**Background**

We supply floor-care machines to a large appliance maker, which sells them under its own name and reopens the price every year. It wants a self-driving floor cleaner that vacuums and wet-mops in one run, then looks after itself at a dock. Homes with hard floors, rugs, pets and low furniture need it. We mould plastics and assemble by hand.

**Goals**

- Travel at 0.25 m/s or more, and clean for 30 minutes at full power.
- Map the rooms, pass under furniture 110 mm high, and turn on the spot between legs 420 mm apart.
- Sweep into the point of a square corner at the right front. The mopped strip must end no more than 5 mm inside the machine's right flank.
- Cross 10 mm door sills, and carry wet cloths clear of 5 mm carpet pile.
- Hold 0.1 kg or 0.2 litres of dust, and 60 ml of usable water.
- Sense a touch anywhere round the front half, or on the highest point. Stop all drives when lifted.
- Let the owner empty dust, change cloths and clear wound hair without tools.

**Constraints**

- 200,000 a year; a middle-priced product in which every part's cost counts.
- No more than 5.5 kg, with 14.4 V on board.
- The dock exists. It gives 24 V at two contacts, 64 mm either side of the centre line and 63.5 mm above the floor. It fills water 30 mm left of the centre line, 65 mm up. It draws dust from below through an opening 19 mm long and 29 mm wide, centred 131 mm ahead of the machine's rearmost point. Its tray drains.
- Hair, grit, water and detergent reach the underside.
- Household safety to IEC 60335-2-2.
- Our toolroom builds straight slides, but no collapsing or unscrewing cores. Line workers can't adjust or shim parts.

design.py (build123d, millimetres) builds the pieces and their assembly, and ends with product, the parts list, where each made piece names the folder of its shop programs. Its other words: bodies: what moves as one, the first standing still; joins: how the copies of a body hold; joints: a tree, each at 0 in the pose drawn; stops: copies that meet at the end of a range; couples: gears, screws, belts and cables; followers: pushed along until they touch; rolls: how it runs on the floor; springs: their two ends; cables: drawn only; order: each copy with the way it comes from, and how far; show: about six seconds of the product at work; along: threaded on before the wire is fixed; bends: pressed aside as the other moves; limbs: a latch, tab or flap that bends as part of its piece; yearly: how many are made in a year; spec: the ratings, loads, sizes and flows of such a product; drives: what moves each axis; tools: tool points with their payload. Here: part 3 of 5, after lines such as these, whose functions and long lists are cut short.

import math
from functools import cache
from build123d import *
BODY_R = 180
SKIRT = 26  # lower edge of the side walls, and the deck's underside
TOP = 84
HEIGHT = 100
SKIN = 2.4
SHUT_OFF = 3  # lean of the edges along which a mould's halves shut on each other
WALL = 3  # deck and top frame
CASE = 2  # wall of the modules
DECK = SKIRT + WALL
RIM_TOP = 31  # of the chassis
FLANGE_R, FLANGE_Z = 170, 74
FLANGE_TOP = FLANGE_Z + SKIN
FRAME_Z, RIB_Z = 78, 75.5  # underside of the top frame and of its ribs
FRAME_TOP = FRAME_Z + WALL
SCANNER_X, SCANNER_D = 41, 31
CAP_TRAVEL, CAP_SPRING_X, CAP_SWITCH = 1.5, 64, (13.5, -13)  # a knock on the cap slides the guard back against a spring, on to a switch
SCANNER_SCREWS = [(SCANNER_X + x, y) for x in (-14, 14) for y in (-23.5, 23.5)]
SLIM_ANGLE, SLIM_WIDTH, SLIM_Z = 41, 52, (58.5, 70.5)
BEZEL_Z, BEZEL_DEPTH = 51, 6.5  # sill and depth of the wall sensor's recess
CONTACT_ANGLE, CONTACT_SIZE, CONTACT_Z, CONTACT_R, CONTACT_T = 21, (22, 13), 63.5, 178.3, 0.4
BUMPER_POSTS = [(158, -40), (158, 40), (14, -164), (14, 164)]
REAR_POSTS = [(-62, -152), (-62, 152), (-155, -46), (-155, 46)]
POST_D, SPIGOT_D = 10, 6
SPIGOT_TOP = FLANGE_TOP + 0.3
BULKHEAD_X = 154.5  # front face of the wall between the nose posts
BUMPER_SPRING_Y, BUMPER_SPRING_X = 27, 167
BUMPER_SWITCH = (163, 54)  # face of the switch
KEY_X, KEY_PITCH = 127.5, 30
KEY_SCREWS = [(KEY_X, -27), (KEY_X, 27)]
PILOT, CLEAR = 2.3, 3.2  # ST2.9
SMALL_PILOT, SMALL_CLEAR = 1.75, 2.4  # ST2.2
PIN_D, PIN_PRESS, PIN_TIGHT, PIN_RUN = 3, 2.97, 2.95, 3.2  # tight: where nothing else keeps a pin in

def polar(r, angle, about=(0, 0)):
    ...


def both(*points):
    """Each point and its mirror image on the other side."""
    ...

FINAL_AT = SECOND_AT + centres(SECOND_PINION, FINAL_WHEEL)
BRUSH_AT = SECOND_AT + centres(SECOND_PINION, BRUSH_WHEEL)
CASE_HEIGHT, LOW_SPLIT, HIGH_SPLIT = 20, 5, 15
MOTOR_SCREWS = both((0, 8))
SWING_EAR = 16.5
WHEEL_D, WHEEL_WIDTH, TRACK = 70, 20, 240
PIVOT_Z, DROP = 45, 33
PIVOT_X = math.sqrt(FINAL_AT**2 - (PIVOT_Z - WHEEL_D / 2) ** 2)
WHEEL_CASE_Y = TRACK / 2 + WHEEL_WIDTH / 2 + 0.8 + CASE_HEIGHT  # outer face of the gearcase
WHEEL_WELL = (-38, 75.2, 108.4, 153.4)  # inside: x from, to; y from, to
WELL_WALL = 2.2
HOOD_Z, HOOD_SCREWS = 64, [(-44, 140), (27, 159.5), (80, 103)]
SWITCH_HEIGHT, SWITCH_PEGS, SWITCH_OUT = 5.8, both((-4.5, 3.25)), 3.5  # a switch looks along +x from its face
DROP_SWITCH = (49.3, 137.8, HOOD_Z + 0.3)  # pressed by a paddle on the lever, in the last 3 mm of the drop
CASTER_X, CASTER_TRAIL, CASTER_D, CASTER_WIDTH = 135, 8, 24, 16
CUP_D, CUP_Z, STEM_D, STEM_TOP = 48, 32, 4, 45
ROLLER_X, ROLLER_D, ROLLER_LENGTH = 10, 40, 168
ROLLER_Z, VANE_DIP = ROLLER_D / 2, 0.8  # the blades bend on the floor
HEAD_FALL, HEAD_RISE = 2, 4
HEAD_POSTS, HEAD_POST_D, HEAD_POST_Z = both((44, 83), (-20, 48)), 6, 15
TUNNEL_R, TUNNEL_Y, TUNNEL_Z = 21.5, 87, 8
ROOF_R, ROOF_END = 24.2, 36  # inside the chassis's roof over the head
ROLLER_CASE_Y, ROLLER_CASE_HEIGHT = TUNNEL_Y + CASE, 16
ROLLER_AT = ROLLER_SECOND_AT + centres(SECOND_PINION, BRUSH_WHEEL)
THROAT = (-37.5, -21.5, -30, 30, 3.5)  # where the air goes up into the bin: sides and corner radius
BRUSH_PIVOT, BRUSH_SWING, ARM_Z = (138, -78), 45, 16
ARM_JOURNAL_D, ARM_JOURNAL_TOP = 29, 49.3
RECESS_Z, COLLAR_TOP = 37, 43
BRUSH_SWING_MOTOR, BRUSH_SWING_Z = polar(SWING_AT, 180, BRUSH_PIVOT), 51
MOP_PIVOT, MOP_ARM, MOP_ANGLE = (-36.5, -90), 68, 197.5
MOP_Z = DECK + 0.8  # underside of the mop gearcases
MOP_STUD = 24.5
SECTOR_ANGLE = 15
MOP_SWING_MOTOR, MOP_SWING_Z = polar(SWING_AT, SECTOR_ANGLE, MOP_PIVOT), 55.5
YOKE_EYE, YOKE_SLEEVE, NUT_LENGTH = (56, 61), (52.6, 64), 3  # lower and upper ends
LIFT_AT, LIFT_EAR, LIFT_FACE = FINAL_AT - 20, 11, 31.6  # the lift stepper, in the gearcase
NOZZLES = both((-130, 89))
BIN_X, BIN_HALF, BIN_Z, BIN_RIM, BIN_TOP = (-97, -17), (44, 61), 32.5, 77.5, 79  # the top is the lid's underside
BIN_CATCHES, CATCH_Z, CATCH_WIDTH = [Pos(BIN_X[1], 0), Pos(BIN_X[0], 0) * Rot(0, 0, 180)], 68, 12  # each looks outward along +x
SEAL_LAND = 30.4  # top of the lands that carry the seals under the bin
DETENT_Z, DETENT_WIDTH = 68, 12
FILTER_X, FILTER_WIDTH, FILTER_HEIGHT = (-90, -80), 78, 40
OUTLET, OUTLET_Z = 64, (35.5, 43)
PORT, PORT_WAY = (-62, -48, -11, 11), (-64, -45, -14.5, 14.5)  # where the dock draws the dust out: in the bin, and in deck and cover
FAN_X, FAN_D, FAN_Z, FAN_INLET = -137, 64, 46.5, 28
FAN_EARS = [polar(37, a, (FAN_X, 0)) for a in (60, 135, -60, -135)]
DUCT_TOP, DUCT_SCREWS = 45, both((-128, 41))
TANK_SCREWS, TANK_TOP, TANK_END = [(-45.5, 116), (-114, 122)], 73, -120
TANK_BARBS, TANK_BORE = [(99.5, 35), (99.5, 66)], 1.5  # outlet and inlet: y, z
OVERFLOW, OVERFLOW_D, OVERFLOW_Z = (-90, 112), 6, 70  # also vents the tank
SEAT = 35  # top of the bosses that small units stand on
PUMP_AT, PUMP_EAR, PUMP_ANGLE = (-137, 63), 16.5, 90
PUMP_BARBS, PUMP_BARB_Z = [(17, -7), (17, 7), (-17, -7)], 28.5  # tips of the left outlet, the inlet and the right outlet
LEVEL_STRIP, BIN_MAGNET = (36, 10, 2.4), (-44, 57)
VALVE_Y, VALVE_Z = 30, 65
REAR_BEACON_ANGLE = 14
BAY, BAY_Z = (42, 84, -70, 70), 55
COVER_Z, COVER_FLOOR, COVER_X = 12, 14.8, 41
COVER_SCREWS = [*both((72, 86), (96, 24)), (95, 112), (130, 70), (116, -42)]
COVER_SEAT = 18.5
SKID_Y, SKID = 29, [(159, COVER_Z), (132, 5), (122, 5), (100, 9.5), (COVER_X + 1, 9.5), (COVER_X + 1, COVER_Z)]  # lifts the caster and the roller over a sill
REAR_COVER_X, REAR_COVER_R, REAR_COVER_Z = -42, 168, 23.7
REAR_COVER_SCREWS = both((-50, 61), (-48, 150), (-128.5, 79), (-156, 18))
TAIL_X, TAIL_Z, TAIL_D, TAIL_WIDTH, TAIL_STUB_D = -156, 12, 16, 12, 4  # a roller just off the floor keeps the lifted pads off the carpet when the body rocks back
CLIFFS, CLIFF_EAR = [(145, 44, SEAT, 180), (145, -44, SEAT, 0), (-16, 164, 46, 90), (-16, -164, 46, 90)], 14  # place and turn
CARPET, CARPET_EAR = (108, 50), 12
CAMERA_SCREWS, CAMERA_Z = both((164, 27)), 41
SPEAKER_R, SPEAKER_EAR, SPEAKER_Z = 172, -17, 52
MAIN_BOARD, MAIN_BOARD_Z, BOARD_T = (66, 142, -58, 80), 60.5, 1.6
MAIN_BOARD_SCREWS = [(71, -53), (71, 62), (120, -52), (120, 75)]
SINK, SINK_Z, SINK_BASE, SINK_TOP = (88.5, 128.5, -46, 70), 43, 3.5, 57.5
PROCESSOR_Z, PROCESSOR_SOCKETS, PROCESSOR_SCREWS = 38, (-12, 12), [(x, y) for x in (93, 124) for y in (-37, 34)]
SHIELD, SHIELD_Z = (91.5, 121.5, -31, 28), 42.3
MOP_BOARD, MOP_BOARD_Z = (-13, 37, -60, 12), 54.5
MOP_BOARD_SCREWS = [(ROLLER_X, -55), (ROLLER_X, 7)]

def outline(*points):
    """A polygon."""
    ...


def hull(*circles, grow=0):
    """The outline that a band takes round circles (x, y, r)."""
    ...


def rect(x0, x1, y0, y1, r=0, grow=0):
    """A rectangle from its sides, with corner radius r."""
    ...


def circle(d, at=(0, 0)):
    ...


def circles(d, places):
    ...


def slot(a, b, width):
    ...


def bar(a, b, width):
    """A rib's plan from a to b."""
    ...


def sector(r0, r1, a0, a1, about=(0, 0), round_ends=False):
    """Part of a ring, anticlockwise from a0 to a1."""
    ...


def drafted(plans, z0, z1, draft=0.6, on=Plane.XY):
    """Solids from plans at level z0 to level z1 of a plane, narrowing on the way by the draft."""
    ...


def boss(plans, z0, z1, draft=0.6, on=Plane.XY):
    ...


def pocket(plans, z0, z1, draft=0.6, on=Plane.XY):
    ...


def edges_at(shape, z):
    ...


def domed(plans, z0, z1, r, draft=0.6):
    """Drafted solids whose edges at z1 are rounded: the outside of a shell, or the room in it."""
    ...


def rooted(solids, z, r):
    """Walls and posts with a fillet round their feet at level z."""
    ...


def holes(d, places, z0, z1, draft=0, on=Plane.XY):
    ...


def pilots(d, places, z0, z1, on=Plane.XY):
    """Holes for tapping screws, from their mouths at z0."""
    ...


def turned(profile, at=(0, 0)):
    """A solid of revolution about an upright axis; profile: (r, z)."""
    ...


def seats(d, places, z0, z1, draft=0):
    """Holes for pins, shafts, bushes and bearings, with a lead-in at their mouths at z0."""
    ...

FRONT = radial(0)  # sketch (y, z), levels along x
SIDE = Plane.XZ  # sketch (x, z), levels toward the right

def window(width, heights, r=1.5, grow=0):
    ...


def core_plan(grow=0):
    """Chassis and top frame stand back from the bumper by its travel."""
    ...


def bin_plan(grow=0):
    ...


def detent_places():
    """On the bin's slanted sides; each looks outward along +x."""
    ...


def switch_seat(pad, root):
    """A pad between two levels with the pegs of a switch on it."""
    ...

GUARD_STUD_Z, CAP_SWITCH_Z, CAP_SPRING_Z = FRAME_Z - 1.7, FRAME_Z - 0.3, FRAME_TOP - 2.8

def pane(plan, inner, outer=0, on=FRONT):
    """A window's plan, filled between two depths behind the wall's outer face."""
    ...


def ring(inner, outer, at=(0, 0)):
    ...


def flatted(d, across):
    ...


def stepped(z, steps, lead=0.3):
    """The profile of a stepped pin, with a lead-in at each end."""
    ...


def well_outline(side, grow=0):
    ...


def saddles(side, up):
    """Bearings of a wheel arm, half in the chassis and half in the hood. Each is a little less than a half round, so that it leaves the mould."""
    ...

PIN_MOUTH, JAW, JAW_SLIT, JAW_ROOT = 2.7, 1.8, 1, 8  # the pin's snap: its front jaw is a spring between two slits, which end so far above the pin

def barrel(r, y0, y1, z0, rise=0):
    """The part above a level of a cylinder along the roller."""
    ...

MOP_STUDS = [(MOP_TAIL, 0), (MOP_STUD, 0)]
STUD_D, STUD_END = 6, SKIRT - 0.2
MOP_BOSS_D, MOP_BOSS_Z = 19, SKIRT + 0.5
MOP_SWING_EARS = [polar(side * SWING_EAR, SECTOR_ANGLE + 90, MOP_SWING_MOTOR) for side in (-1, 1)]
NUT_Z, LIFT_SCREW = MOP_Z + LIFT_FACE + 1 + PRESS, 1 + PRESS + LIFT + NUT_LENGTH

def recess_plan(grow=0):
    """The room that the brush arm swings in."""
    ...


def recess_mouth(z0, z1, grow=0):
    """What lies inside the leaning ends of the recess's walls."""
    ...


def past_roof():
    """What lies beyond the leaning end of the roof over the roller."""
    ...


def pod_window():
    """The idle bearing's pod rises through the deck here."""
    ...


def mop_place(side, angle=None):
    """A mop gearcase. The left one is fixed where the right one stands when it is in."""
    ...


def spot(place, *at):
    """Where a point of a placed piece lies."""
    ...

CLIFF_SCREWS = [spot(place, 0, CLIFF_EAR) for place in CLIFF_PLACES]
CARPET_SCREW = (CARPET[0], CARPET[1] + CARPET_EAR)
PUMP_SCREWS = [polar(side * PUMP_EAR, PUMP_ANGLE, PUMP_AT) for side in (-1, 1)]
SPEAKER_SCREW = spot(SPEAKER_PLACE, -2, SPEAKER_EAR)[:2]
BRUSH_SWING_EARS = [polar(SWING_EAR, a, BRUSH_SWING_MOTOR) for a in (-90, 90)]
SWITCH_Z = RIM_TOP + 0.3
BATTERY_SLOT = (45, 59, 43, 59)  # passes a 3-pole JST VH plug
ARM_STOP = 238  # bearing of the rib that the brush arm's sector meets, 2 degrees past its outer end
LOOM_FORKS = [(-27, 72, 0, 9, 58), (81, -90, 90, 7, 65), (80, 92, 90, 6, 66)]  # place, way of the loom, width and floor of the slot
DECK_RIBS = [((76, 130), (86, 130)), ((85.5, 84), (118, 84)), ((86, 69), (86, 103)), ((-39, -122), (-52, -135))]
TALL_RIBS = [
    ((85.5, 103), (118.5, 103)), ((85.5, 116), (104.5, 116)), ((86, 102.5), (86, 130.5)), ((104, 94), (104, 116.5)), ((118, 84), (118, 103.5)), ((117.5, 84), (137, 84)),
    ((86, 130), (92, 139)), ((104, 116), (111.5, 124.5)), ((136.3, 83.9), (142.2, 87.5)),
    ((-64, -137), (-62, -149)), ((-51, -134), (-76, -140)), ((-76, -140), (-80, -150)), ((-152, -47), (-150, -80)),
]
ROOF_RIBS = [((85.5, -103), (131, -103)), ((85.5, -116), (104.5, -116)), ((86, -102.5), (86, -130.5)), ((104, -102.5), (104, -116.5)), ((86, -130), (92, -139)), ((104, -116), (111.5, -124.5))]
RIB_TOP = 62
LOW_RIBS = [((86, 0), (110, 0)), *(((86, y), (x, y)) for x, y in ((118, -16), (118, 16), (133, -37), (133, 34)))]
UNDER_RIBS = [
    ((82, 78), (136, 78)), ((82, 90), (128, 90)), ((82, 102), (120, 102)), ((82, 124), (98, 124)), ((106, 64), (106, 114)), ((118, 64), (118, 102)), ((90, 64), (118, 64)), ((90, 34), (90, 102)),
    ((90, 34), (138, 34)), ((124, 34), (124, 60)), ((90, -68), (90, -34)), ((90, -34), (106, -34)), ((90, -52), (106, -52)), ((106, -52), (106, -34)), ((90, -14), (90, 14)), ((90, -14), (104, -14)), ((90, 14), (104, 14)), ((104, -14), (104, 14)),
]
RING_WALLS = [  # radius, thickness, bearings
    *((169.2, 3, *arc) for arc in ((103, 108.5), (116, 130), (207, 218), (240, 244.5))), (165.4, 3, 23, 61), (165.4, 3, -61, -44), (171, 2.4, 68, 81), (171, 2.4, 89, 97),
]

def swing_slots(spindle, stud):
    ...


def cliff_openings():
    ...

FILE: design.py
@cache
def make_chassis():
    posts, hood_screws = BUMPER_POSTS + REAR_POSTS, both(*HOOD_SCREWS)
    left_studs = [spot(mop_place(1), x, y)[:2] for x, y in MOP_STUDS]
    seated = [*CLIFF_SCREWS, *((x, y, SEAT) for x, y in (*DUCT_SCREWS, *PUMP_SCREWS, CARPET_SCREW))]
    with BuildPart() as chassis:
        # Deck, rim and stiffening walls
        boss(core_plan(), SKIRT, RIM_TOP, 0)
        pocket(core_plan(-2.2), RIM_TOP, DECK, 0)
        pocket(sector(172, 178, 221, 238), RIM_TOP, DECK, 0)
        for r, thick, *arc in RING_WALLS:
            wall = drafted(sector(r, r + thick, *arc), DECK, FLANGE_Z - 0.6, 0.55)
            add(rooted(wall, DECK, WALL / 2) if thick == WALL else wall)
        pocket(sector(160, 172, SLIM_ANGLE - 1.5, SLIM_ANGLE + 1.5), FLANGE_Z, SLIM_Z[0])
        boss([bar(polar(166.5, a), polar(171, a), 1.9) for a in (25, 30, 35, 47, 52, 57, -47, -52, -57)] + [bar(polar(171, a), polar(175, a), 1.9) for a in (106, 118, 123, 128, 210, 216, 242)], DECK, 56, 0.55)
        boss([bar(*ends, 2.1) for ends in DECK_RIBS], DECK, PIVOT_Z - 0.5, 0.55)
        add(rooted(drafted([bar(*ends, 2.4) for ends in TALL_RIBS], DECK, RIB_TOP, 0.55), DECK, WALL / 4))
        boss([bar(*ends, 2.4) for ends in ROOF_RIBS], DECK, RIB_TOP, 0.55)
        boss([bar(*ends, 2.1) for ends in LOW_RIBS], DECK, PROCESSOR_Z - 1, 0.55)
        boss([bar(*ends, 2.1) for ends in UNDER_RIBS], SKIRT, COVER_FLOOR + 0.5, 0.55)
        # Battery bay, caster cup, wheel wells and the roofs over the roller and the brush arm
        add(barrel(ROOF_R + 2.4, -TUNNEL_Y - 5.3, ROOF_END + 1, DECK, HEAD_RISE) - past_roof())
        add(rooted(domed(rect(*BAY, 2.5, WALL), DECK, BAY_Z + WALL, 1.5 * WALL), DECK, WALL / 2))
        add(rooted(drafted(circle(CUP_D + 2 * WALL, (CASTER_X, 0)), DECK, CUP_Z + WALL), DECK, WALL / 2))
        boss(circle(9, (CASTER_X, 0)), CUP_Z + WALL, STEM_TOP)
        boss([well_outline(side, WELL_WALL) for side in (-1, 1)], DECK, PIVOT_Z)
        boss([well_outline(side, WELL_WALL) - well_outline(side, 0.1) - rect(COVER_X + 30, 200, -200, 200) for side in (-1, 1)], SKIRT, SKIRT - 7.5)
        recess = rooted(drafted(recess_plan(WALL), DECK, RECESS_Z + WALL), DECK, WALL / 2)[0] - drafted(cliff_openings(), DECK, TOP, -0.6)
        add([recess & drafted(core_plan(-0.3), DECK, TOP)[0], recess & recess_mouth(RIM_TOP, TOP)])
        add(drafted(circle(ARM_JOURNAL_D + 5.4, BRUSH_PIVOT), RECESS_Z + WALL, COLLAR_TOP)[0] & drafted(core_plan(-0.3), DECK, TOP)[0])
        stop = Pos(*BRUSH_PIVOT) * Rot(0, 0, ARM_STOP) * rect(18, 29.5, 0, 2.4)
        boss([stop, bar(polar(19, ARM_STOP + 4, BRUSH_PIVOT), (130, -103), 2.4)], RECESS_Z + WALL, ARM_JOURNAL_TOP)
        # Posts for the side walls and the top frame, and the bulkhead that the bumper springs bear on
        # The bumper's lugs slide on their spigots; the rear spigots end short of the frame, so that its screws clamp the rear wall
        for places, shoulder, top in ((BUMPER_POSTS, FLANGE_Z - 0.2, SPIGOT_TOP), (REAR_POSTS, FLANGE_Z, FLANGE_TOP)):
            add(rooted(drafted(circles(POST_D + 1, places), DECK, shoulder), DECK, WALL / 2))
            boss(circles(SPIGOT_D, places), shoulder, top, 0)
        boss([bar((x, y - 7.5), (x, y + 7.5), 2.6) for x, y in BUMPER_POSTS[2:]], DECK, FLANGE_Z - 0.2)
        foot = BULKHEAD_X + 0.45
        boss(rect(foot - 3, foot, -32, 32), DECK, FRAME_Z - 0.3, 0.55)
        add(rooted(drafted(rect(foot - 3, foot, -38, 38), DECK, FLANGE_Z - 0.6, 0.55), DECK, WALL / 2))
        pocket([rect(foot - 4, foot + 1, y - 1.8, y + 1.8) for y in (-BUMPER_SPRING_Y, BUMPER_SPRING_Y)], FRAME_Z, FLANGE_Z - 0.3)
        pocket(rect(foot - 4, foot + 1, -3, 16), FRAME_Z, 45)
        # Forks for the looms
        for x, y, way, wide, floor in LOOM_FORKS:
            with Locations(Pos(x, y) * Rot(0, 0, way)):
                boss(rect(-1.2, 1.2, -wide / 2 - 3, wide / 2 + 3), DECK, FRAME_Z - 0.4, 0.55)
                pocket(rect(-2, 2, -wide / 2 - 0.2, wide / 2 + 0.2), FRAME_Z, floor)
        # Bosses
        boss(circles(6.6, hood_screws), DECK, PIVOT_Z)
        boss([bar((x, y), (min(max(x, -38.5), 75.7), math.copysign(min(max(abs(y), 108), 154), y)), 1.8) for x, y in hood_screws], DECK, PIVOT_Z - 2)
        add([post for x, y, top in seated for post in drafted(circle(6.2, (x, y)), DECK, top)])
        boss(circles(6.2, REAR_COVER_SCREWS), DECK, SEAT)
        small = [
            (MAIN_BOARD_SCREWS, MAIN_BOARD_Z), (MOP_BOARD_SCREWS, MOP_BOARD_Z), (BRUSH_SWING_EARS, BRUSH_SWING_Z), (MOP_SWING_EARS, MOP_SWING_Z),
            (CAMERA_SCREWS, CAMERA_Z), (TANK_SCREWS, TANK_TOP - CASE), ([SPEAKER_SCREW], SPEAKER_Z), (PROCESSOR_SCREWS, PROCESSOR_Z),
        ]
        add([post for places, top in small for post in drafted(circles(4.6 + (top - DECK) / 50, places), DECK, top, 0.55)])
        boss(circles(6.2, COVER_SCREWS), SKIRT, COVER_SEAT + WALL)
        boss(circles(HEAD_POST_D + 0.1, HEAD_POSTS), SKIRT, HEAD_POST_Z, 0.55)
        boss([rect(TAIL_X - 1.9, TAIL_X + 1.9, side * (TAIL_WIDTH / 2 + 0.5), side * (TAIL_WIDTH / 2 + 2.7)) for side in (-1, 1)], SKIRT, TAIL_Z + TAIL_STUB_D / 2 + 0.1)  # bear on the tail roller's stubs
        boss(circles(10, left_studs), SKIRT, STUD_END, 0)
        boss(circles(3.4, NOZZLES), DECK, SEAT)
        with Locations(both(BUMPER_SWITCH)):
            switch_seat(SWITCH_Z, DECK)
        # The bin stands on ribs, between guides
        boss([rect(x - 1, x + 1, side * 22, side * 40) for x in (-88, -44) for side in (-1, 1)], DECK, BIN_Z)
        boss([rect(-45, -43, side * 55.8, side * 60) for side in (-1, 1)], DECK, BIN_Z + 6)
        boss([plan - opening for plan, [opening], _ in (THROAT_SEAL, PORT_SEAL)], DECK, SEAL_LAND, 0)
        # Rooms that open downward
        add(domed(rect(*BAY, 2.5), SKIRT, BAY_Z, WALL / 2) + domed(recess_plan(), SKIRT, RECESS_Z, WALL / 2), mode=Mode.SUBTRACT)
        add(barrel(ROOF_R, -TUNNEL_Y - 3, ROOF_END + 2, DECK, HEAD_RISE), mode=Mode.SUBTRACT)
        add([pod_window(), *domed(circle(CUP_D, (CASTER_X, 0)), SKIRT, CUP_Z, WALL / 2)], mode=Mode.SUBTRACT)
        holes(POST_D - 3.6, posts, SKIRT, SPIGOT_TOP - 11, 0.6)
        pocket([well_outline(side) for side in (-1, 1)], DECK, PIVOT_Z + 1, -0.55)
        for side in (-1, 1):
            saddles(side, -1)
        # Openings in the deck
        head = [rect(ROLLER_X - half, ROLLER_X + half, *ends) for half, *ends in ((ROOF_R, -TUNNEL_Y - 3, TUNNEL_Y), (26.2, 79.5, 94.5), (20.8, TUNNEL_Y, WHEEL_WELL[2] - WELL_WALL - 0.4))]
        swing = swing_slots(MOP_BOSS_D + 1, STUD_D + 0.4)
        rounds = [circle(MOP_BOSS_D + 1, spot(mop_place(1), FINAL_AT, 0)[:2]), *circles(STUD_D + 0.2, [MOP_PIVOT, *left_studs]), circle(16.6, CARPET), circle(OVERFLOW_D + 0.6, OVERFLOW)]
        others = [rect(*THROAT), rect(*PORT_WAY, 2), *(well_outline(side) for side in (-1, 1))]
        pocket([*head, *swing, *rounds, *others, *cliff_openings()], STUD_END, DECK, 0)
        pocket(rect(*BATTERY_SLOT, 2), BAY_Z, BAY_Z + WALL, 0)
        # Bearings, nozzles and screw holes
        holes(ARM_JOURNAL_D + 0.25, [BRUSH_PIVOT], RECESS_Z, COLLAR_TOP, 0.55)
        seats(STEM_D + 0.2, [(CASTER_X, 0)], CUP_Z, STEM_TOP)
        holes(1.5, NOZZLES, SKIRT, SEAT, 0.55)
        pilots(PILOT, posts, SPIGOT_TOP, SPIGOT_TOP - 11)
        pilots(PILOT, hood_screws, PIVOT_Z, DECK + 2)
        add([hole for x, y, top in seated for hole in drafted(circle(PILOT + 0.05, (x, y)), top, top - 8, 0.55)], mode=Mode.SUBTRACT)
        pilots(PILOT, REAR_COVER_SCREWS, SKIRT, SEAT - 1.2)
        pilots(PILOT, COVER_SCREWS, COVER_SEAT + WALL, DECK)
        pilots(PILOT, HEAD_POSTS, HEAD_POST_Z, SKIRT - 1)
        add([hole for places, top in small for hole in drafted(circles(SMALL_PILOT + 0.05, places), top, top - 5.5 - (top not in (MAIN_BOARD_Z, MOP_BOARD_Z)) * 3, 0.55)], mode=Mode.SUBTRACT)
    return chassis.part


def cover_body(inset):
    """The bottom cover, or the room inside it."""
    x, bay, well, slant = COVER_X + inset, BAY[3] + 0.5, WHEEL_WELL[1] + 1.8, inset * math.tan(math.radians(22.5))
    corner = bay + well - COVER_X
    plan = outline((x, slant - bay), (well + inset, slant - corner), (well + inset, -200), (200, -200), (200, 200), (well + inset, 200), (well + inset, corner - slant), (x, bay - slant))
    dish = turned([(0, COVER_Z + inset), (162 - inset * 0.45, COVER_Z + inset), (171 - inset * 1.3, SKIRT), (0, SKIRT)])
    if inset:  # with fillets round its floor
        floor = COVER_Z + inset
        dish = dish.fillet(inset, [max(edges_at(dish, floor), key=lambda edge: edge.length)])
        return (domed(plan, SKIRT, floor, inset / 2)[0] & dish) - rooted(drafted(recess_plan(inset), SKIRT, floor, -0.6), floor, inset / 2)
    recess = drafted(recess_plan(), SKIRT, COVER_Z, -0.6)[0] - drafted(circle(48, BRUSH_PIVOT), COVER_Z, ARM_Z - 2.2, 0)[0]  # a floor stays under the brush arm's root
    return (drafted(plan, SKIRT, COVER_Z)[0] & dish) - recess


@cache
def make_bottom_cover():
    x0, x1, y0, y1 = BAY
    with BuildPart() as cover:
        add(max(cover_body(0).solids(), key=lambda s: s.volume))
        add(cover_body(COVER_FLOOR - COVER_Z), mode=Mode.SUBTRACT)
        boss(circle(6, BRUSH_PIVOT), ARM_Z - 2.2, ARM_Z - 0.3, 0)  # the arm cannot drop past this pad
        for y in (-SKID_Y, SKID_Y):
            add(drafted(outline(*SKID), y - 2, y + 2, 0, SIDE)[0] & drafted(rect(0, 180, -y - 1, -y + 1), COVER_Z, 4)[0])
        # Ribs round the battery, a collar round the caster, and the screws' wells
        boss([rect(x1 - 1.8, x1, y0 + 6, y1 - 6), *(rect(x0 + 8, x1 - 6, y, y - math.copysign(1.8, y)) for y in (y0 + 0.9, y1 - 0.9))], COVER_FLOOR, SKIRT - 2)
        collar, wells = drafted(circle(CUP_D + 4.4, (CASTER_X, 0)), COVER_FLOOR, SKIRT), drafted(circles(10.6, COVER_SCREWS), COVER_FLOOR, COVER_SEAT + WALL)
        add(rooted(collar + wells, COVER_FLOOR, WALL / 4))
        holes(CUP_D, [(CASTER_X, 0)], SKIRT, COVER_Z, -0.6)
        holes(6.4, COVER_SCREWS, COVER_Z, COVER_SEAT, 0.6)
        holes(CLEAR, COVER_SCREWS, COVER_SEAT, COVER_SEAT + WALL)
        pocket([*cliff_openings()[:2], circle(16.6, CARPET)], COVER_Z, COVER_FLOOR + 1, 0)
    return cover.part


@cache
def make_rear_cover():
    """It keeps the pads' splashes off the deck, gives the dock's nozzle a closed land, and carries the tail roller."""
    left_spindle, left_stud = (spot(mop_place(1), x, 0)[:2] for x in (FINAL_AT, MOP_STUD))
    r, half, stub = TAIL_D / 2 + 0.7, TAIL_WIDTH / 2 + 0.4, TAIL_STUB_D / 2 + 0.12
    lip, slit = TAIL_STUB_D / 2 - 0.4, stub + JAW + JAW_SLIT / 2
    with BuildPart() as cover:
        boss(circle(2 * REAR_COVER_R) & rect(-200, REAR_COVER_X, -200, 200), SKIRT, REAR_COVER_Z, 0)
        pocket([*swing_slots(15, 10.6), circle(15, left_spindle), circle(10.6, left_stud), rect(*PORT_WAY, 2), *circles(5, NOZZLES), circle(OVERFLOW_D + 0.6, OVERFLOW)], REAR_COVER_Z, SKIRT, 0)
        holes(CLEAR, REAR_COVER_SCREWS, REAR_COVER_Z, SKIRT)
        with Locations((TAIL_X, 0)):
            boss(rect(-r, r, -half, half, 0.5, CASE), REAR_COVER_Z, TAIL_Z - stub - 0.5)
            pocket(rect(-r, r, -half, half, 0.5), SKIRT, 0)
            add(drafted(hull((0, TAIL_Z, stub), (0, SKIRT + 2, stub + 0.2)), -12, 12, 0, SIDE)[0] & drafted(rect(-5, 5, -half - 2.6, half + 2.6), SKIRT, 0)[0], mode=Mode.SUBTRACT)
            # Slits make jaws of the walls beside the stubs, so that the roller snaps out downward
            mouth = outline((-lip, TAIL_Z), (-lip, TAIL_Z - 1.7), (-2.5, TAIL_Z - 2.8), (2.5, TAIL_Z - 2.8), (lip, TAIL_Z - 1.7), (lip, TAIL_Z))
            pocket([mouth, *(hull((x, REAR_COVER_Z - 2.2, JAW_SLIT / 2), (x, 5, JAW_SLIT / 2 + 0.1)) for x in (-slit, slit))], -9, 9, 0, SIDE)
    return cover.part


# Air goes by roller, throat, chimney, bin, filter, duct and fan to the rear slats

BIN_WALL = 2.4
BIN_FLOOR = BIN_Z + BIN_WALL
CHIMNEY_TOP = BIN_Z + 24
FLAP_PEGS = both((PORT[0] - 6, 6))
DUCT_X = BIN_X[0] - 1.7
BIN_RIB, BIN_RIB_Y = 0.45, 48  # two ribs in front bear on the well, and so keep the bin back against its outlet seal
FILTER_MIDDLE, FILTER_Z = sum(FILTER_X) / 2, BIN_RIM - FILTER_HEIGHT


def outlet_plan(grow=0):
    return window(OUTLET, OUTLET_Z, 2, grow)


@cache
def make_bin():
    with BuildPart() as tub_:
        boss(bin_plan(), BIN_RIM, BIN_Z)
        chamfer(tub_.edges().group_by(Axis.Z)[0], 1.6)  # leads past the outlet seal
        for y in (-BIN_RIB_Y, BIN_RIB_Y):
            add(Pos(BIN_RIB, 0) * tub_.part & drafted(rect(BIN_X[1] - 4, BIN_X[1] + 2, y - 1.5, y + 1.5), BIN_RIM, BIN_Z)[0])
        with Locations(BIN_CATCHES):
            boss(rect(-1, 1.1, -CATCH_WIDTH / 2, CATCH_WIDTH / 2), BIN_RIM, CATCH_Z)
        # Ribs guide the filter, and its seal bears on the lands between them
        guides = [rect(x + way * 0.1, x + way * 2.3, side * (FILTER_WIDTH / 2 - 3), side * 60) for x, way in zip(FILTER_X, (-1, 1)) for side in (-1, 1)]
        lands = [rect(FILTER_MIDDLE - 3.6, FILTER_MIDDLE + 3.6, side * (FILTER_WIDTH / 2 + 2.6), side * 60) for side in (-1, 1)]
        ribs = drafted(guides, BIN_FLOOR, BIN_RIM, 0.55)
        room = (drafted(bin_plan(-BIN_WALL), BIN_RIM, BIN_FLOOR)[0] - ribs).solid()
        roots = [edge for edge in room.edges() if edge.bounding_box().size.Z > 1 and abs(edge.center().Y) > FILTER_WIDTH / 2 and any(edge.distance_to(rib) < 1e-4 for rib in ribs)]
        room = room.fillet(BIN_WALL / 4, roots) - drafted(lands, BIN_FLOOR, BIN_RIM, 0.55)
        add(room & domed(bin_plan(-BIN_WALL), BIN_RIM, BIN_FLOOR, BIN_WALL / 2)[0], mode=Mode.SUBTRACT)
        # The chimney keeps the dirt from falling back
        chimney = rooted(drafted(rect(THROAT[0], 0, *THROAT[2:4], 0, 1.9), BIN_FLOOR, CHIMNEY_TOP), BIN_FLOOR, BIN_WALL / 2)[0]
        add((chimney - drafted(rect(THROAT[0], 10, *THROAT[2:]), BIN_FLOOR, BIN_RIM, -0.6)) & drafted(bin_plan(-1), BIN_RIM, BIN_Z)[0])
        pocket(rect(*THROAT), BIN_Z, BIN_FLOOR, 0)
        pocket(outlet_plan(), BIN_X[0] - 1, BIN_X[0] + 3.5, 0, FRONT)
        pocket(rect(*PORT, 2), BIN_Z, BIN_FLOOR, 0)
        boss(circles(3.2, FLAP_PEGS), BIN_Z, BIN_Z - 2, 0)
    return tub_.part


@cache
def make_chimney_flap():
    """As the air holds it up. At rest its leaf lies on the chimney's mouth; its band is glued to the bin's front wall."""
    z0, z1, leaf = CHIMNEY_TOP + 0.1, CHIMNEY_TOP + 7.1, 18 / math.sqrt(2)
    foot, top = (BIN_X[1] - BIN_WALL - (BIN_RIM - z) * math.tan(math.radians(0.6)) for z in (z0, z1))
    x = foot - 1
    section = outline((top, z1), (foot, z0), (x, z0), (x - leaf, z0 + leaf), (x - leaf + 0.57, z0 + leaf + 0.57), (x - 0.63, z0 + 1.77), (x, z0 + 0.57), (top - 1, z1))
    with BuildPart() as flap:
        boss(section, -31.2, 31.2, 0, SIDE)
    return flap.part


def dirt_room(grow=0):
    """The bin's plan ahead of the filter."""
    return bin_plan(grow - 3) & rect(FILTER_X[1] + 2.5 - grow, 0, -70, 70)


def hook_sides(width):
    """What lies between the leaning sides of a catch or a detent."""
    return drafted(rect(-2, 7.5, -width / 2, width / 2), BIN_TOP, CATCH_Z - 7, SHUT_OFF)[0]


@cache
def make_bin_lid():
    grips, half = [rect(-64, -42, side * 4, side * 22, 4) for side in (-1, 1)], CATCH_WIDTH / 2
    tab = [(2.95, CATCH_Z - 2.4), (5.2, CATCH_Z - 5.6), (4.3, CATCH_Z - 6.4), (1.5, CATCH_Z - 3)]  # flared for a fingertip
    catch = outline((1.45, BIN_TOP), (2.8, BIN_TOP), *tab, (0.4, CATCH_Z - 0.6), (0.4, CATCH_Z - 0.02), (1.3, CATCH_Z - 0.02))  # square, since the lid carries the bin
    detent = outline((1.5, BIN_TOP), (2.85, BIN_TOP), (3, DETENT_Z), (3.8, DETENT_Z - 0.67), (3.8, DETENT_Z - 1), (2.7, DETENT_Z - 4), (1.7, DETENT_Z - 4))  # ramps both ways: the bin pulls out with 20 N
    with BuildPart() as lid:
        boss(bin_plan(), BIN_TOP, FRAME_TOP, 0)
        boss(dirt_room(-0.05) - dirt_room(-1.5), BIN_TOP, BIN_RIM - 2)
        add(rooted(domed([rect(-64, -42, side * 4, side * 22, 4, 1.8) for side in (-1, 1)], BIN_TOP, BIN_TOP - 8, 2.8), BIN_TOP, 1))
        add(domed(grips, FRAME_TOP, BIN_TOP - 6.2, 1), mode=Mode.SUBTRACT)
        with Locations(BIN_CATCHES):  # a window over each barb
            boss(rect(-1, 2.8, -half - 2.4, half + 2.4), BIN_TOP, FRAME_TOP, 0)
            pocket(rect(-0.3, 1.45, -half - 0.3, half + 0.3), BIN_TOP, FRAME_TOP, 0)
            add(drafted(catch, -half - 1, half + 1, 0, SIDE)[0] & hook_sides(CATCH_WIDTH))
        with Locations(detent_places()):
            boss(rect(-1, 2.85, -DETENT_WIDTH / 2, DETENT_WIDTH / 2), BIN_TOP, FRAME_TOP, 0)
            add(drafted(detent, -DETENT_WIDTH, DETENT_WIDTH, 0, SIDE)[0] & hook_sides(DETENT_WIDTH))
    return lid.part


def duct_plan(grow=0):
    half = OUTLET / 2 + 1.5
    return hull(*((DUCT_X - 2.7, y, 3) for y in (-half, half)), (FAN_X, 0, 31), *((x, y, 4) for x, y in FAN_EARS), grow=grow)


# Flat pieces from sheet: outline, holes, thickness. The seals are soft foam, squeezed by 25 to 35 percent
FLAP_SIDES = (PORT[0] - 9.5, PORT[1] + 2, PORT[2] - 2.7, PORT[3] + 2.7)
FLAP = (rect(*FLAP_SIDES, 2), circles(3.3, FLAP_PEGS), 1)
SQUEEGEE = (rect(-ROLLER_LENGTH / 2 - 0.5, ROLLER_LENGTH / 2 + 0.5, 0, TUNNEL_Z - CASE, 1), [], 1)
THROAT_LIP = (rect(*THROAT, 4), [rect(*THROAT, -0.8)], 0.5)  # rubber; it wipes the head's spigot
THROAT_SEAL = (rect(*THROAT, 3.2), [rect(*THROAT)], 3)
PORT_SEAL = (rect(*FLAP_SIDES, 2, 4.4), [rect(*FLAP_SIDES, 2, 1.2)], 3)
LID_SEAL = (bin_plan(), [bin_plan(-3) & rect(FILTER_MIDDLE + way * 1.75, FILTER_MIDDLE + way * 80, -70, 70) for way in (-1, 1)], 2)  # its bar lies on the filter
FILTER_SEAL = (window(FILTER_WIDTH + 8, (-4, FILTER_HEIGHT), 0) - window(FILTER_WIDTH, (0, FILTER_HEIGHT), 0), [], 6)
OUTLET_SEAL = (outlet_plan(3.2), [outlet_plan()], 3)
DUCT_SEAL = (duct_plan(0.4), [duct_plan(-2.7)], 1.5)
FAN_SEAL = (circle(FAN_INLET + 14), [circle(FAN_INLET + 1)], 2.2)
BATTERY_PAD = (rect(-15, 15, -42, 42, 3), [], 3)


def flat_piece(plan, openings, thick):
    with BuildPart() as piece:
        boss(plan, 0, thick, 0)
        if openings:
            pocket(openings, 0, thick, 0)
    return piece.part


def make_flap():
    return flat_piece(*FLAP)


def make_squeegee():
    return flat_piece(*SQUEEGEE)


def make_lid_seal():
    return flat_piece(*LID_SEAL)


def make_duct_seal():
    return flat_piece(*DUCT_SEAL)


def make_throat_seal():
    return flat_piece(*THROAT_SEAL)


def make_throat_lip():
    return flat_piece(*THROAT_LIP)


def make_port_seal():
    return flat_piece(*PORT_SEAL)


def make_filter_seal():
    return flat_piece(*FILTER_SEAL)


def make_outlet_seal():
    return flat_piece(*OUTLET_SEAL)


def make_fan_seal():
    return flat_piece(*FAN_SEAL)


def make_battery_pad():
    return flat_piece(*BATTERY_PAD)


FAN_SEAT = FAN_Z + 5.5


def duct_ears(grow=0):
    return [hull((x, y, 3.8), (x, math.copysign(31, y), 5), grow=grow) for x, y in DUCT_SCREWS]

@cache
def make_fan_duct():
    half = OUTLET / 2 + 4.5
    with BuildPart() as duct:
        boss(duct_plan(), DECK + 1, DUCT_TOP)
        boss(rect(DUCT_X - 2.2, DUCT_X + 0.3, 3 - half, half - 3), DUCT_TOP - 1, DUCT_TOP + 2, 0.6)
        boss(duct_ears(), SEAT, SEAT + CASE, 0)
        add(domed(duct_plan(-2.3), DECK + 1, DUCT_TOP - CASE, CASE / 4), mode=Mode.SUBTRACT)
        pocket(rect(DUCT_X, DUCT_X + 2, -50, 50), DECK, TOP, 0)
        pocket(outlet_plan(), DUCT_X - 3, DUCT_X + 1, 0, FRONT)
        holes(FAN_INLET + 1, [(FAN_X, 0)], DUCT_TOP - CASE, DUCT_TOP)
        holes(CLEAR, DUCT_SCREWS, SEAT, SEAT + CASE)
        boss(circles(6.2, FAN_EARS), DUCT_TOP, FAN_SEAT)
        pilots(PILOT, FAN_EARS, FAN_SEAT, DUCT_TOP - 1.2)
    return duct.part


# Water goes by refill valve, tank and pump to a nozzle over each pad. What the dock gives too much runs out under the body, into its tray

TANK_PLAN = [(x, y, 6) for x, y in ((-56, 112), (TANK_END + 6, 97), (TANK_END + 6, 108), (-98, 126), (-78, 141), (-58, 134))]
BARB = 7


@cache
def make_tank():
    with BuildPart() as tank:
        add(domed(hull(*TANK_PLAN), TANK_TOP, DECK, 1.5 * CASE))
        boss([hull((x, y, 3.4), (*near, 4)) for (x, y), near in zip(TANK_SCREWS, ((-54, 116), (-107, 116)))], TANK_TOP - CASE, TANK_TOP, 0)
        boss(circles(3.5, TANK_BARBS), TANK_END + 1, TANK_END - BARB, 0.55, FRONT)
        add(domed(hull(*TANK_PLAN, grow=-CASE), TANK_TOP, DECK + CASE, CASE / 2), mode=Mode.SUBTRACT)
        add(rooted(drafted(circle(OVERFLOW_D + 1.2, OVERFLOW), DECK + CASE, OVERFLOW_Z, 0.55), DECK + CASE, CASE / 2))
        boss(circle(OVERFLOW_D, OVERFLOW), DECK, REAR_COVER_Z - 0.5)
        holes(3.6, [OVERFLOW], OVERFLOW_Z, REAR_COVER_Z - 0.5, 0.55)
        holes(TANK_BORE, TANK_BARBS, TANK_END - BARB, TANK_END + 3, 0.55, FRONT)
        holes(SMALL_CLEAR, TANK_SCREWS, TANK_TOP - CASE, TANK_TOP)
    return tank.part


@cache
def make_tank_lid():
    with BuildPart() as lid:
        boss(hull(*TANK_PLAN), TANK_TOP, TANK_TOP + CASE, 0)
        boss(hull(*TANK_PLAN, grow=-CASE - 0.08) - hull(*TANK_PLAN, grow=-CASE - 1.4), TANK_TOP, TANK_TOP - 2, 0)
    return lid.part


CONTACT_LEG, CONTACT_BEND = (6, 6.5), 0.4  # width and length of a leg; inside radius


@cache
def make_contact():
    """Its face lies on z = 0, its legs point up."""
    (wide, high), (leg, length), t = CONTACT_SIZE, CONTACT_LEG, CONTACT_T
    flat = high / 2 - t - CONTACT_BEND
    with BuildPart() as contact:
        boss(rect(-wide / 2, wide / 2, -flat, flat, 1), 0, t, 0)
        bend = sector(CONTACT_BEND, CONTACT_BEND + t, -90, 0, (flat, t + CONTACT_BEND)) + rect(high / 2 - t, high / 2, t + CONTACT_BEND, length)
        with PolarLocations(0, 2):
            boss(bend, -leg / 2, leg / 2, 0, FRONT)
    return contact.part


def sink_section():
    """Across the extrusion: (x, z). The two outer grooves take the screws."""
    x0, x1, _, _ = SINK
    middle, floor = (x0 + x1) / 2, SINK_Z + SINK_BASE
    fins = [x0 + 1, *(middle + 6 * k for k in range(-2, 3)), x1 - 1]
    comb = [point for x in fins for point in ((x - 1, floor), (x - 1, SINK_TOP), (x + 1, SINK_TOP), (x + 1, floor))]
    return [(x0, SINK_Z), *comb[1:-1], (x1, SINK_Z)]


@cache
def make_heat_sink():
    with BuildPart() as sink:
        boss(outline(*sink_section()), -SINK[2], -SINK[3], 0, SIDE)
        holes(SMALL_CLEAR, PROCESSOR_SCREWS, SINK_Z, SINK_Z + SINK_BASE)
    return sink.part


# Boards, each lying on z = 0

KEY_BOARD = (KEY_X - 10, KEY_X + 10, -31, 31)
# Keyed JST sockets: series, poles, place, and the bearing of a side entry's mouth (None: top entry). On one board, sockets that are alike carry the same volts on the same poles
MAIN_SOCKETS = {
    "battery": ("VH", 3, 67, 49, 180), "main switch": ("VH", 2, 67, 34, 180), "roller": ("PH", 4, 67, 71.5, 180), "mop board": ("XH", 4, 67, -37, 180),
    "fan": ("XH", 6, 84.5, 79, 90), "dock": ("XH", 2, 98.1, 79, 90), "left wheel": ("PH", 6, 109.9, 79, 90), "right wheel": ("PH", 6, 84, -57, -90), "processor": ("PH", 5, 141, -12, 0),
    "left front cliff": ("GH", 3, 136, 40, None), "left bumper": ("GH", 2, 136, 48, None), "left beacon": ("GH", 3, 136, 56, None), "carpet": ("GH", 3, 124, 48, None),
    "left drop": ("GH", 2, 124, 64, None), "left rear cliff": ("GH", 3, 136, 64, None), "right front cliff": ("GH", 3, 136, -36, None), "right bumper": ("GH", 2, 136, -44, None),
    "right beacon": ("GH", 3, 136, -52, None), "brush": ("GH", 5, 124, -44, None), "brush arm": ("GH", 6, 124, -36, None), "wall": ("GH", 3, 111, -52, None),
    "right drop": ("GH", 2, 100, -52, None), "right rear cliff": ("GH", 3, 111, -44, None), "speaker": ("GH", 2, 100, -44, None), "scanner": ("GH", 7, 74, -22, None), "keys": ("GH", 4, 110, 12, None),
}
MOP_SOCKETS = {
    "main board": ("PH", 4, 29, -36, None), "right mop": ("GH", 5, -3, -54, None), "right lift": ("GH", 7, 1, -46, None), "mop arm": ("GH", 6, 24, -54, None),
    "left mop": ("GH", 5, -4, 7, None), "left lift": ("GH", 7, -5.5, -1, None), "pump": ("GH", 2, 5, -1, None), "level": ("GH", 3, 13, -1, None), "rear beacons": ("GH", 4, 17.5, 7, None),
}
KEY_SOCKETS = {"main board": ("GH", 4, KEY_BOARD[0] + 1, -3, 180)}


def bare_board(sides, screws):
    return flat_piece(rect(*sides, 2), circles(SMALL_CLEAR, screws), BOARD_T)


def make_main_board():
    return bare_board(MAIN_BOARD, MAIN_BOARD_SCREWS)


def make_mop_board():
    return bare_board(MOP_BOARD, MOP_BOARD_SCREWS)


def make_key_board():
    return bare_board(KEY_BOARD, KEY_SCREWS)


# Bought parts


def cross_recess(d, top):
    pocket([rect(-0.55 * d, 0.55 * d, -0.11 * d, 0.11 * d), rect(-0.11 * d, 0.11 * d, -0.55 * d, 0.55 * d)], top, top - 0.4 * d, 0)


@cache
def make_tapping_screw(d, length):
    r, head, top = d / 2, 0.95 * d, 0.83 * d
    with BuildPart() as screw:
        add(turned([(0, -length), (0.2 * r, -length), (r, 0.8 * d - length), (r, 0), (head, 0), (head, 0.48 * d), (0.65 * head, top), (0, top)]))
        cross_recess(d, top)
    return screw.part


@cache
def make_sunk_screw():
    """ISO 7050 ST2.9 x 9.5; its head's top lies on z = 0."""
    with BuildPart() as screw:
        add(turned([(0, -9.5), (0.3, -9.5), (1.45, -7.2), (1.45, -1.3), (2.75, 0), (0, 0)]))
        cross_recess(2.9, 0)
    return screw.part


@cache
def make_motor_screw():
    with BuildPart() as screw:
        add(turned([(0, -5), (0.95, -5), (1.25, -4.7), (1.25, 0), (2.5, 0), (2.5, 0.9), (1.45, 2.1), (0, 2.1)]))
        cross_recess(2.5, 2.1)
    return screw.part


@cache
def make_pin(length):
    with BuildPart() as pin:
        add(turned(stepped(0, [(PIN_D, length)])))
    return pin.part


@cache
def make_ring(bore, outside, length):
    """A washer, bush or bearing ring."""
    return flat_piece(circle(outside), [circle(bore)], length)


@cache
def make_clip():
    return flat_piece(circle(7), [circle(3.2), outline((0, -1.35), (4, -1.6), (4, 1.6), (0, 1.35))], 0.6)


@cache
def make_magnet():
    with BuildPart() as magnet:
        add(turned(stepped(0, [(6, 2)], 0.15)))
    return magnet.part


@cache
def make_motor(d, length, spigot, shaft, encoder=False):
    """Its face lies on z = 0, its shaft points down, and its socket is at the back."""
    with BuildPart() as motor:
        add(turned([(0, -1.5), (spigot / 2, -1.5), (spigot / 2, 0), (d / 2 - 0.6, 0), (d / 2, 0.6), (d / 2, length), (4, length), (4, length + 1.5), (0, length + 1.5)]))
        if encoder:
            boss(circle(d - 3), length + 1.5, length + 3, 0)
            boss(circle(12), length + 3, length + 6, 0)
        boss(rect(-d / 2 + 2.5, -d / 2 + 6.5, -4.5, 4.5), length, length + 3 + 3 * encoder, 0)
        holes(shaft + 0.04, [(0, 0)], -1.5, 8)
        holes(2.5, MOTOR_SCREWS, 0, 4.5)
    return motor.part


@cache
def make_motor_shaft(motor, out):
    with BuildPart() as shaft:
        add(turned(stepped(-out, [(motor[3], 8)], 0.2)))
    return shaft.part


@cache
def make_swing_motor():
    with BuildPart() as motor:
        add(turned([(0, -1), (4, -1), (4, 0), (12.5, 0), (12.5, 17), (11.5, 18), (0, 18)]))
        boss(slot(*both((0, SWING_EAR)), 6.4), 0, 1, 0)
        boss(rect(10, 15, -4, 4), 8, 16, 0)
        holes(SMALL_CLEAR, both((0, SWING_EAR)), 0, 1)
        holes(5.04, [(0, 0)], -1, 6)
    return motor.part


@cache
def make_swing_shaft():
    with BuildPart() as shaft:
        boss(circle(5), 6, -1.5, 0)
        boss(flatted(5, 3), -1.5, -6.5, 0)
    return shaft.part


@cache
def make_lift_motor():
    """Its flange lies under z = 0, its lead screw points up."""
    with BuildPart() as motor:
        add(turned([(0, -11.2), (7.5, -11.2), (7.5, 0), (3, 0), (3, 1), (0, 1)]))
        boss(hull((0, 0, 7.6), *((0, y, 2.8) for y in (-LIFT_EAR, LIFT_EAR))), -0.8, 0, 0)
        boss(rect(-11, -6, -4, 4), -9, -3, 0)
        boss(rect(4.5, 7, -2, 2), 0, 0.7, 0)  # home sensor, under the yoke
        holes(SMALL_CLEAR, both((0, LIFT_EAR)), -0.8, 0)
        holes(3.04, [(0, 0)], -6, 1)
    return motor.part


@cache
def make_lift_screw():
    with BuildPart() as screw:
        add(turned(stepped(-6, [(3, LIFT_SCREW)])))
    return screw.part


@cache
def make_fan():
    """Its inlet lies on z = 0, its outlet looks along -x."""
    ears = [(x - FAN_X, y) for x, y in FAN_EARS]
    with BuildPart() as fan:
        boss([circle(FAN_D), rect(-35, -10, -19, 19)], 0, 18, 0)
        add(turned([(0, 18), (22, 18), (18, 21), (18, 29), (16.5, 30.5), (0, 30.5)]))
        boss([slot(at, (at[0] * 0.8, at[1] * 0.8), 7) for at in ears], FAN_SEAT - FAN_Z, FAN_SEAT - FAN_Z + 2, 0)
        boss(rect(15, 22, -6, 6), 18, 25, 0)
        pocket([circle(FAN_D - 4), rect(-36, -10, -17, 17)], 2, 16, 0)
        holes(FAN_INLET, [(0, 0)], 0, 2)
        holes(4.04, [(0, 0)], 16, 28)
        holes(CLEAR, ears, 0, 18)
    return fan.part


@cache
def make_impeller():
    with BuildPart() as impeller:
        boss(circle(50), 13.5, 15, 0)
        boss(circle(4), 8, 28, 0)
        boss([bar(polar(11, 40 * k), polar(24, 40 * k + 40), 1) for k in range(9)], 3, 13.5, 0)
    return impeller.part


SCANNER_Z = FRAME_Z - 4.5  # its ears' upper face


@cache
def make_scanner():
    ears = [(x - SCANNER_X, y) for x, y in SCANNER_SCREWS]
    with BuildPart() as scanner:
        boss(rect(-19.3, 19.3, -19.3, 19.3, 5), -12, 4, 0)
        boss([slot(at, (at[0], at[1] * 0.7), 6) for at in ears], -1.6, 0, 0)
        boss(circle(SCANNER_D + 2), 4, 7, 0)
        holes(SMALL_CLEAR, ears, -1.6, 0)
        holes(8.04, [(0, 0)], 0, 7)
    return scanner.part


@cache
def make_scanner_head():
    top = HEIGHT - 3.5 - SCANNER_Z
    with BuildPart() as head:
        add(turned([(0, 0), (4, 0), (4, 7.5), (SCANNER_D / 2, 7.5), (SCANNER_D / 2, top - 0.8), (SCANNER_D / 2 - 0.8, top), (0, top)]))
        holes(6, [(y, top - 6) for y in (-4.5, 4.5)], 13, 17, 0, FRONT)  # laser and receiver
    return head.part


BATTERY = (38, 134, 38)


@cache
def make_battery():
    wide, long, high = BATTERY
    with BuildPart() as pack:
        boss(rect(-wide / 2, wide / 2, 0, high, 6), -long / 2, long / 2, 0, SIDE)
    return pack.part


BARB_PROFILE = [(1.35, 0), (1.72, 1.6), (1.55, 1.6), (1.55, 6)]  # radius, and distance from the tip


@cache
def make_pump():
    """Its ears lie on z = 0. The inlet feeds two tubes that the rollers pinch, so that each outlet gets the same, whatever its head."""
    with BuildPart() as pump:
        boss(circle(24.4), -5, 20, 0)
        boss(rect(-11, 11, -13, 13, 2), 20, 32, 0)
        boss(slot((-PUMP_EAR, 0), (PUMP_EAR, 0), 7), 0, 2, 0)
        holes(CLEAR, [(-PUMP_EAR, 0), (PUMP_EAR, 0)], 0, 2)
        for x, y in PUMP_BARBS:
            with Locations(Pos(x, y, PUMP_BARB_Z) * Rot(0, math.copysign(90, -x), 0)):
                add(turned([(0, 0), *BARB_PROFILE, (0, 6)]))
                holes(1.6, [(0, 0)], 0, 11.5)
        pocket(sector(8.4, 10.1, -56, 236), PUMP_BARB_Z - 1, PUMP_BARB_Z + 1, 0)  # the two tubes
    return pump.part


HOSE, HOSE_BEND, HOSE_GRIP = (2.5, 4.5), 8.5, 5.6  # bore and outside; radius of a bend; length on a barb


def over_barb(place, *run):
    """A hose's end on a barb whose tip looks along +x of a place, and its first corner."""
    return [spot(place, x, 0) for x in (-HOSE_GRIP, *run)]


def make_hose(start, corners, end):
    points = [*start, *corners, *end[::-1]]
    with BuildPart() as hose:
        with BuildLine() as way:
            FilletPolyline(*points, radius=HOSE_BEND)
        sweep(Plane(points[0], z_dir=Vector(points[1]) - Vector(points[0])) * ring(*HOSE), path=way.wire())
    return hose.part


@cache
def make_hose_clip():
    """A spring band with two ears; it lies along x, behind a barb's tip."""
    with BuildPart() as clip:
        boss([circle(HOSE[1] + 0.6), *(bar(polar(2, a), polar(4.4, a), 0.5) for a in (65, 115))], -5, -2, 0, FRONT)
        holes(HOSE[1] - 0.1, [(0, 0)], -5, -2, 0, FRONT)
    return clip.part


@cache
def make_processor():
    """A board under a shield, with a spacer at each corner."""
    with BuildPart() as module:
        boss(hull(*((x, y, 4) for x, y in PROCESSOR_SCREWS)), PROCESSOR_Z, PROCESSOR_Z + BOARD_T, 0)
        boss(rect(*SHIELD, 1), PROCESSOR_Z + BOARD_T, SHIELD_Z, 0)
        boss(circles(5, PROCESSOR_SCREWS), PROCESSOR_Z + BOARD_T, SINK_Z, 0)
        boss([rect(SINK[1] - 5, SINK[1] - 0.5, y - 5, y + 5) for y in PROCESSOR_SOCKETS], PROCESSOR_Z + BOARD_T, SINK_Z - 0.4, 0)
        holes(SMALL_CLEAR, PROCESSOR_SCREWS, PROCESSOR_Z, SINK_Z)
    return module.part


def make_thermal_pad():
    return flat_piece(rect(*SHIELD, 1, -0.5), [], 1)


def make_level_sensor():
    long, wide, thick = LEVEL_STRIP
    return flat_piece(rect(0, long, -wide / 2, wide / 2, 1), [], thick)


@cache
def make_refill_valve():
    with BuildPart() as valve:
        add(turned([(0.8, -12), *((r, z - 12) for r, z in BARB_PROFILE), (3.52, -6), (3.52, 0), (4.5, 0), (4.5, 1), (2, 1), (2, -4.5), (0.8, -4.5)]))
    return valve.part


@cache
def make_switch():
    with BuildPart() as switch:
        boss(rect(-6.5, 0, -6.4, 6.4), 0, SWITCH_HEIGHT, 0)
        holes(2, SWITCH_PEGS, 0, SWITCH_HEIGHT)
        holes(2.04, [(0, SWITCH_HEIGHT / 2)], -5, 0, 0, FRONT)
    return switch.part


@cache
def make_plunger():
    with BuildPart() as plunger:
        boss(circle(2, (0, SWITCH_HEIGHT / 2)), -2, SWITCH_OUT, 0, FRONT)
    return plunger.part


@cache
def make_main_switch():
    with BuildPart() as switch:
        boss(rect(-10.5, 10.5, -7.5, 7.5), 0, 2, 0)
        boss(rect(-9.5, 9.5, -6.35, 6.35), 0, -11, 0)
        boss(rect(-3.9, 3.9, -2.4, 2.4), -11, -17.1, 0)
        boss(outline((-8.3, 2), (8.3, 2), (8.3, 5.1), (-8.3, 3.1)), -5, 5, 0, SIDE)
    return switch.part


@cache
def make_cliff_sensor():
    """Its ear lies on z = 0; emitter and receiver look down."""
    with BuildPart() as sensor:
        boss(rect(-4.5, 4.5, -10, 10, 1), COVER_FLOOR - SEAT, 2, 0)
        boss(slot((0, 6), (0, CLIFF_EAR), 7), 0, 2, 0)
        holes(CLEAR, [(0, CLIFF_EAR)], 0, 2)
        holes(5, both((0, 4.5)), COVER_FLOOR - SEAT, COVER_FLOOR - SEAT + 1)
    return sensor.part


@cache
def make_carpet_sensor():
    with BuildPart() as sensor:
        boss(circle(16), COVER_FLOOR - SEAT, 2, 0)
        boss(slot((0, 0), (0, CARPET_EAR), 7), 0, 2, 0)
        holes(CLEAR, [(0, CARPET_EAR)], 0, 2)
    return sensor.part


@cache
def make_camera():
    """Its ears lie on z = 0; it looks along +x."""
    ears = [(0, y) for _, y in CAMERA_SCREWS]
    with BuildPart() as camera:
        boss(rect(-7.5, 3.5, -22, 22, 2), 0, 28, 0)
        boss(slot(*ears, 6), 0, 1.6, 0)
        holes(SMALL_CLEAR, ears, 0, 1.6)
        boss([*circles(8, [(-13, 20), (0, 20), (13, 20)]), rect(-16, 16, 5, 11, 2)], 3.5, 5.5, 0, FRONT)
    return camera.part


@cache
def make_speaker():
    """Its ear lies on z = 0; it sounds along +x."""
    with BuildPart() as speaker:
        boss(window(25, (-1.5, 19.5), 3), -4, 3, 0, FRONT)
        pocket(window(20, (1.5, 16.5), 5), 2, 3, 0, FRONT)
        boss(slot((-2, -10), (-2, SPEAKER_EAR), 5.6), 0, 1.6, 0)
        holes(SMALL_CLEAR, [(-2, SPEAKER_EAR)], 0, 1.6)
    return speaker.part


@cache
def make_wall_sensor():
    """Built at the nose, behind the bezel's floor."""
    with BuildPart() as sensor:
        add(pane(window(17, (BEZEL_Z + 4, BEZEL_Z + 15), 1), BEZEL_DEPTH + 4.4, BEZEL_DEPTH + 1.45))
    return sensor.part


@cache
def make_dock_receiver():
    """Built at the nose, behind a slim window."""
    with BuildPart() as receiver:
        add(pane(window(16, (SLIM_Z[0] - 1, SLIM_Z[1] + 1), 1), SKIN + 5, SKIN + 0.08))
    return receiver.part


@cache
def make_filter():
    thick, high = FILTER_X[1] - FILTER_X[0], FILTER_HEIGHT
    pleats = [(y, 1 + (thick - 2.6) * (k % 2)) for k, y in enumerate(range(-37, 38, 2))]
    with BuildPart() as part:
        boss(window(FILTER_WIDTH, (0, high), 0) - window(FILTER_WIDTH - 6, (3, high - 3), 0), 0, thick, 0, FRONT)
        boss(outline(*((x, y) for y, x in pleats), *((x + 1.2, y) for y, x in pleats[::-1])), 2, high - 2, 0)
    return part.part


@cache
def make_key_pad():
    return flat_piece(circle(11), [], 7)


@cache
def make_nut():
    with BuildPart() as nut:
        boss(ring(3, 4), -NUT_LENGTH, 0, 0)
    return nut.part


# Places. Of two copies the first is the left one

SIDES = (1, -1)
FLIP = Rot(180, 0, 0)
WHEEL_CASES = [Plane((PIVOT_X, side * WHEEL_CASE_Y, PIVOT_Z), x_dir=(-PIVOT_X, 0, WHEEL_D / 2 - PIVOT_Z), z_dir=(0, -side, 0)).location for side in SIDES]
MOP_CASES = [mop_place(side) for side in SIDES]
ARM = Pos(*BRUSH_PIVOT, ARM_Z) * Rot(0, 0, -90)
TRAINS = [*WHEEL_CASES, *MOP_CASES, ARM]
ROLLER_CASE = Plane((ROLLER_X, ROLLER_CASE_Y + ROLLER_CASE_HEIGHT, ROLLER_Z + ROLLER_AT), x_dir=(0, 0, -1), z_dir=(0, -1, 0)).location
ROLLER = Plane((ROLLER_X, 0, ROLLER_Z), x_dir=(0, 0, 1), z_dir=(0, 1, 0)).location
TUBE_END = ROLLER_LENGTH / 2 - 1.5
WHEELS = [case * Pos(FINAL_AT, 0, CASE_HEIGHT + 0.8) for case in WHEEL_CASES]
SPINDLES = [case * Pos(FINAL_AT, 0, -MOP_Z) for case in MOP_CASES]
LIFTS = [case * Pos(LIFT_AT, 0, LIFT_FACE) for case in MOP_CASES]
BRUSH = Pos(*spot(ARM, BRUSH_AT, 0)[:2])
SWINGS = [Pos(*BRUSH_SWING_MOTOR, BRUSH_SWING_Z) * Rot(0, 0, 180), Pos(*MOP_SWING_MOTOR, MOP_SWING_Z) * Rot(0, 0, SECTOR_ANGLE)]
BUMPER_SWITCHES = [Pos(BUMPER_SWITCH[0], side * BUMPER_SWITCH[1], SWITCH_Z) for side in SIDES]
DROP_SWITCHES = [Pos(DROP_SWITCH[0], side * DROP_SWITCH[1], DROP_SWITCH[2]) for side in SIDES]
SWITCHES = [*DROP_SWITCHES, *BUMPER_SWITCHES, Pos(*CAP_SWITCH, CAP_SWITCH_Z) * FLIP]
BEACONS = [*(Rot(0, 0, side * SLIM_ANGLE) for side in SIDES), *(Pos(0, 0, CONTACT_Z - sum(SLIM_Z) / 2) * Rot(0, 0, 180 - side * REAR_BEACON_ANGLE) for side in SIDES)]
CONTACTS = [Rot(0, 0, 180 - side * CONTACT_ANGLE) * Plane((CONTACT_R + CONTACT_T, 0, CONTACT_Z), x_dir=(0, 1, 0), z_dir=(-1, 0, 0)).location for side in SIDES]
VALVE_X = -math.sqrt((BODY_R - 0.3) ** 2 - (VALVE_Y - 4.5) ** 2)
BAY_X = (BAY[0] + BAY[1]) / 2
ALONG_X = Rot(0, 90, 0)
TANK_SIDE = Vector(TANK_PLAN[0][:2]) - Vector(TANK_PLAN[1][:2])
LEVEL_SENSOR = Pos(*TANK_PLAN[1][:2], TANK_TOP) * Rot(0, 0, TANK_SIDE.get_angle(Vector(1, 0)) - 90) * Pos(TANK_PLAN[1][2], TANK_SIDE.length / 2) * Rot(0, 90.6, 0) * Pos(5, 0)
PUMP = Pos(*PUMP_AT, SEAT) * Rot(0, 0, PUMP_ANGLE)
LEFT_OUTLET, PUMP_INLET, RIGHT_OUTLET = (PUMP * Pos(x, y, PUMP_BARB_Z) * Rot(0, 0, 180 * (x < 0)) for x, y in PUMP_BARBS)
TANK_OUTLET, TANK_INLET = (Pos(TANK_END - BARB, y, z) * Rot(0, 0, 180) for y, z in TANK_BARBS)
RIGHT_NOZZLE, LEFT_NOZZLE = (Pos(x, y, SEAT) * Rot(0, -90, 0) for x, y in NOZZLES)
VALVE_BARB = Pos(VALVE_X + 12, VALVE_Y, VALVE_Z)
HOSE_ENDS = {"suction": (TANK_OUTLET, PUMP_INLET), "left": (LEFT_OUTLET, LEFT_NOZZLE), "refill": (VALVE_BARB, TANK_INLET), "right": (RIGHT_OUTLET, RIGHT_NOZZLE)}
HOSES = {  # start, corners and end of each
    "suction": (over_barb(TANK_OUTLET, 10), [], over_barb(PUMP_INLET, 10)),
    "left": (over_barb(LEFT_OUTLET, 9), [], over_barb(LEFT_NOZZLE)),
    "refill": (over_barb(VALVE_BARB, 9), [(-144, 43, 65), (-144, 51, 73), (-144, 85, 73), (-144, 92, 66), (-137, 99, 66)], over_barb(TANK_INLET, 5)),
    "right": (over_barb(RIGHT_OUTLET, 9), [(-130, 27, 74), (-110, 7, 74), (-110, -69, 74), (-110, -69, 54)], over_barb(RIGHT_NOZZLE, 19)),
}
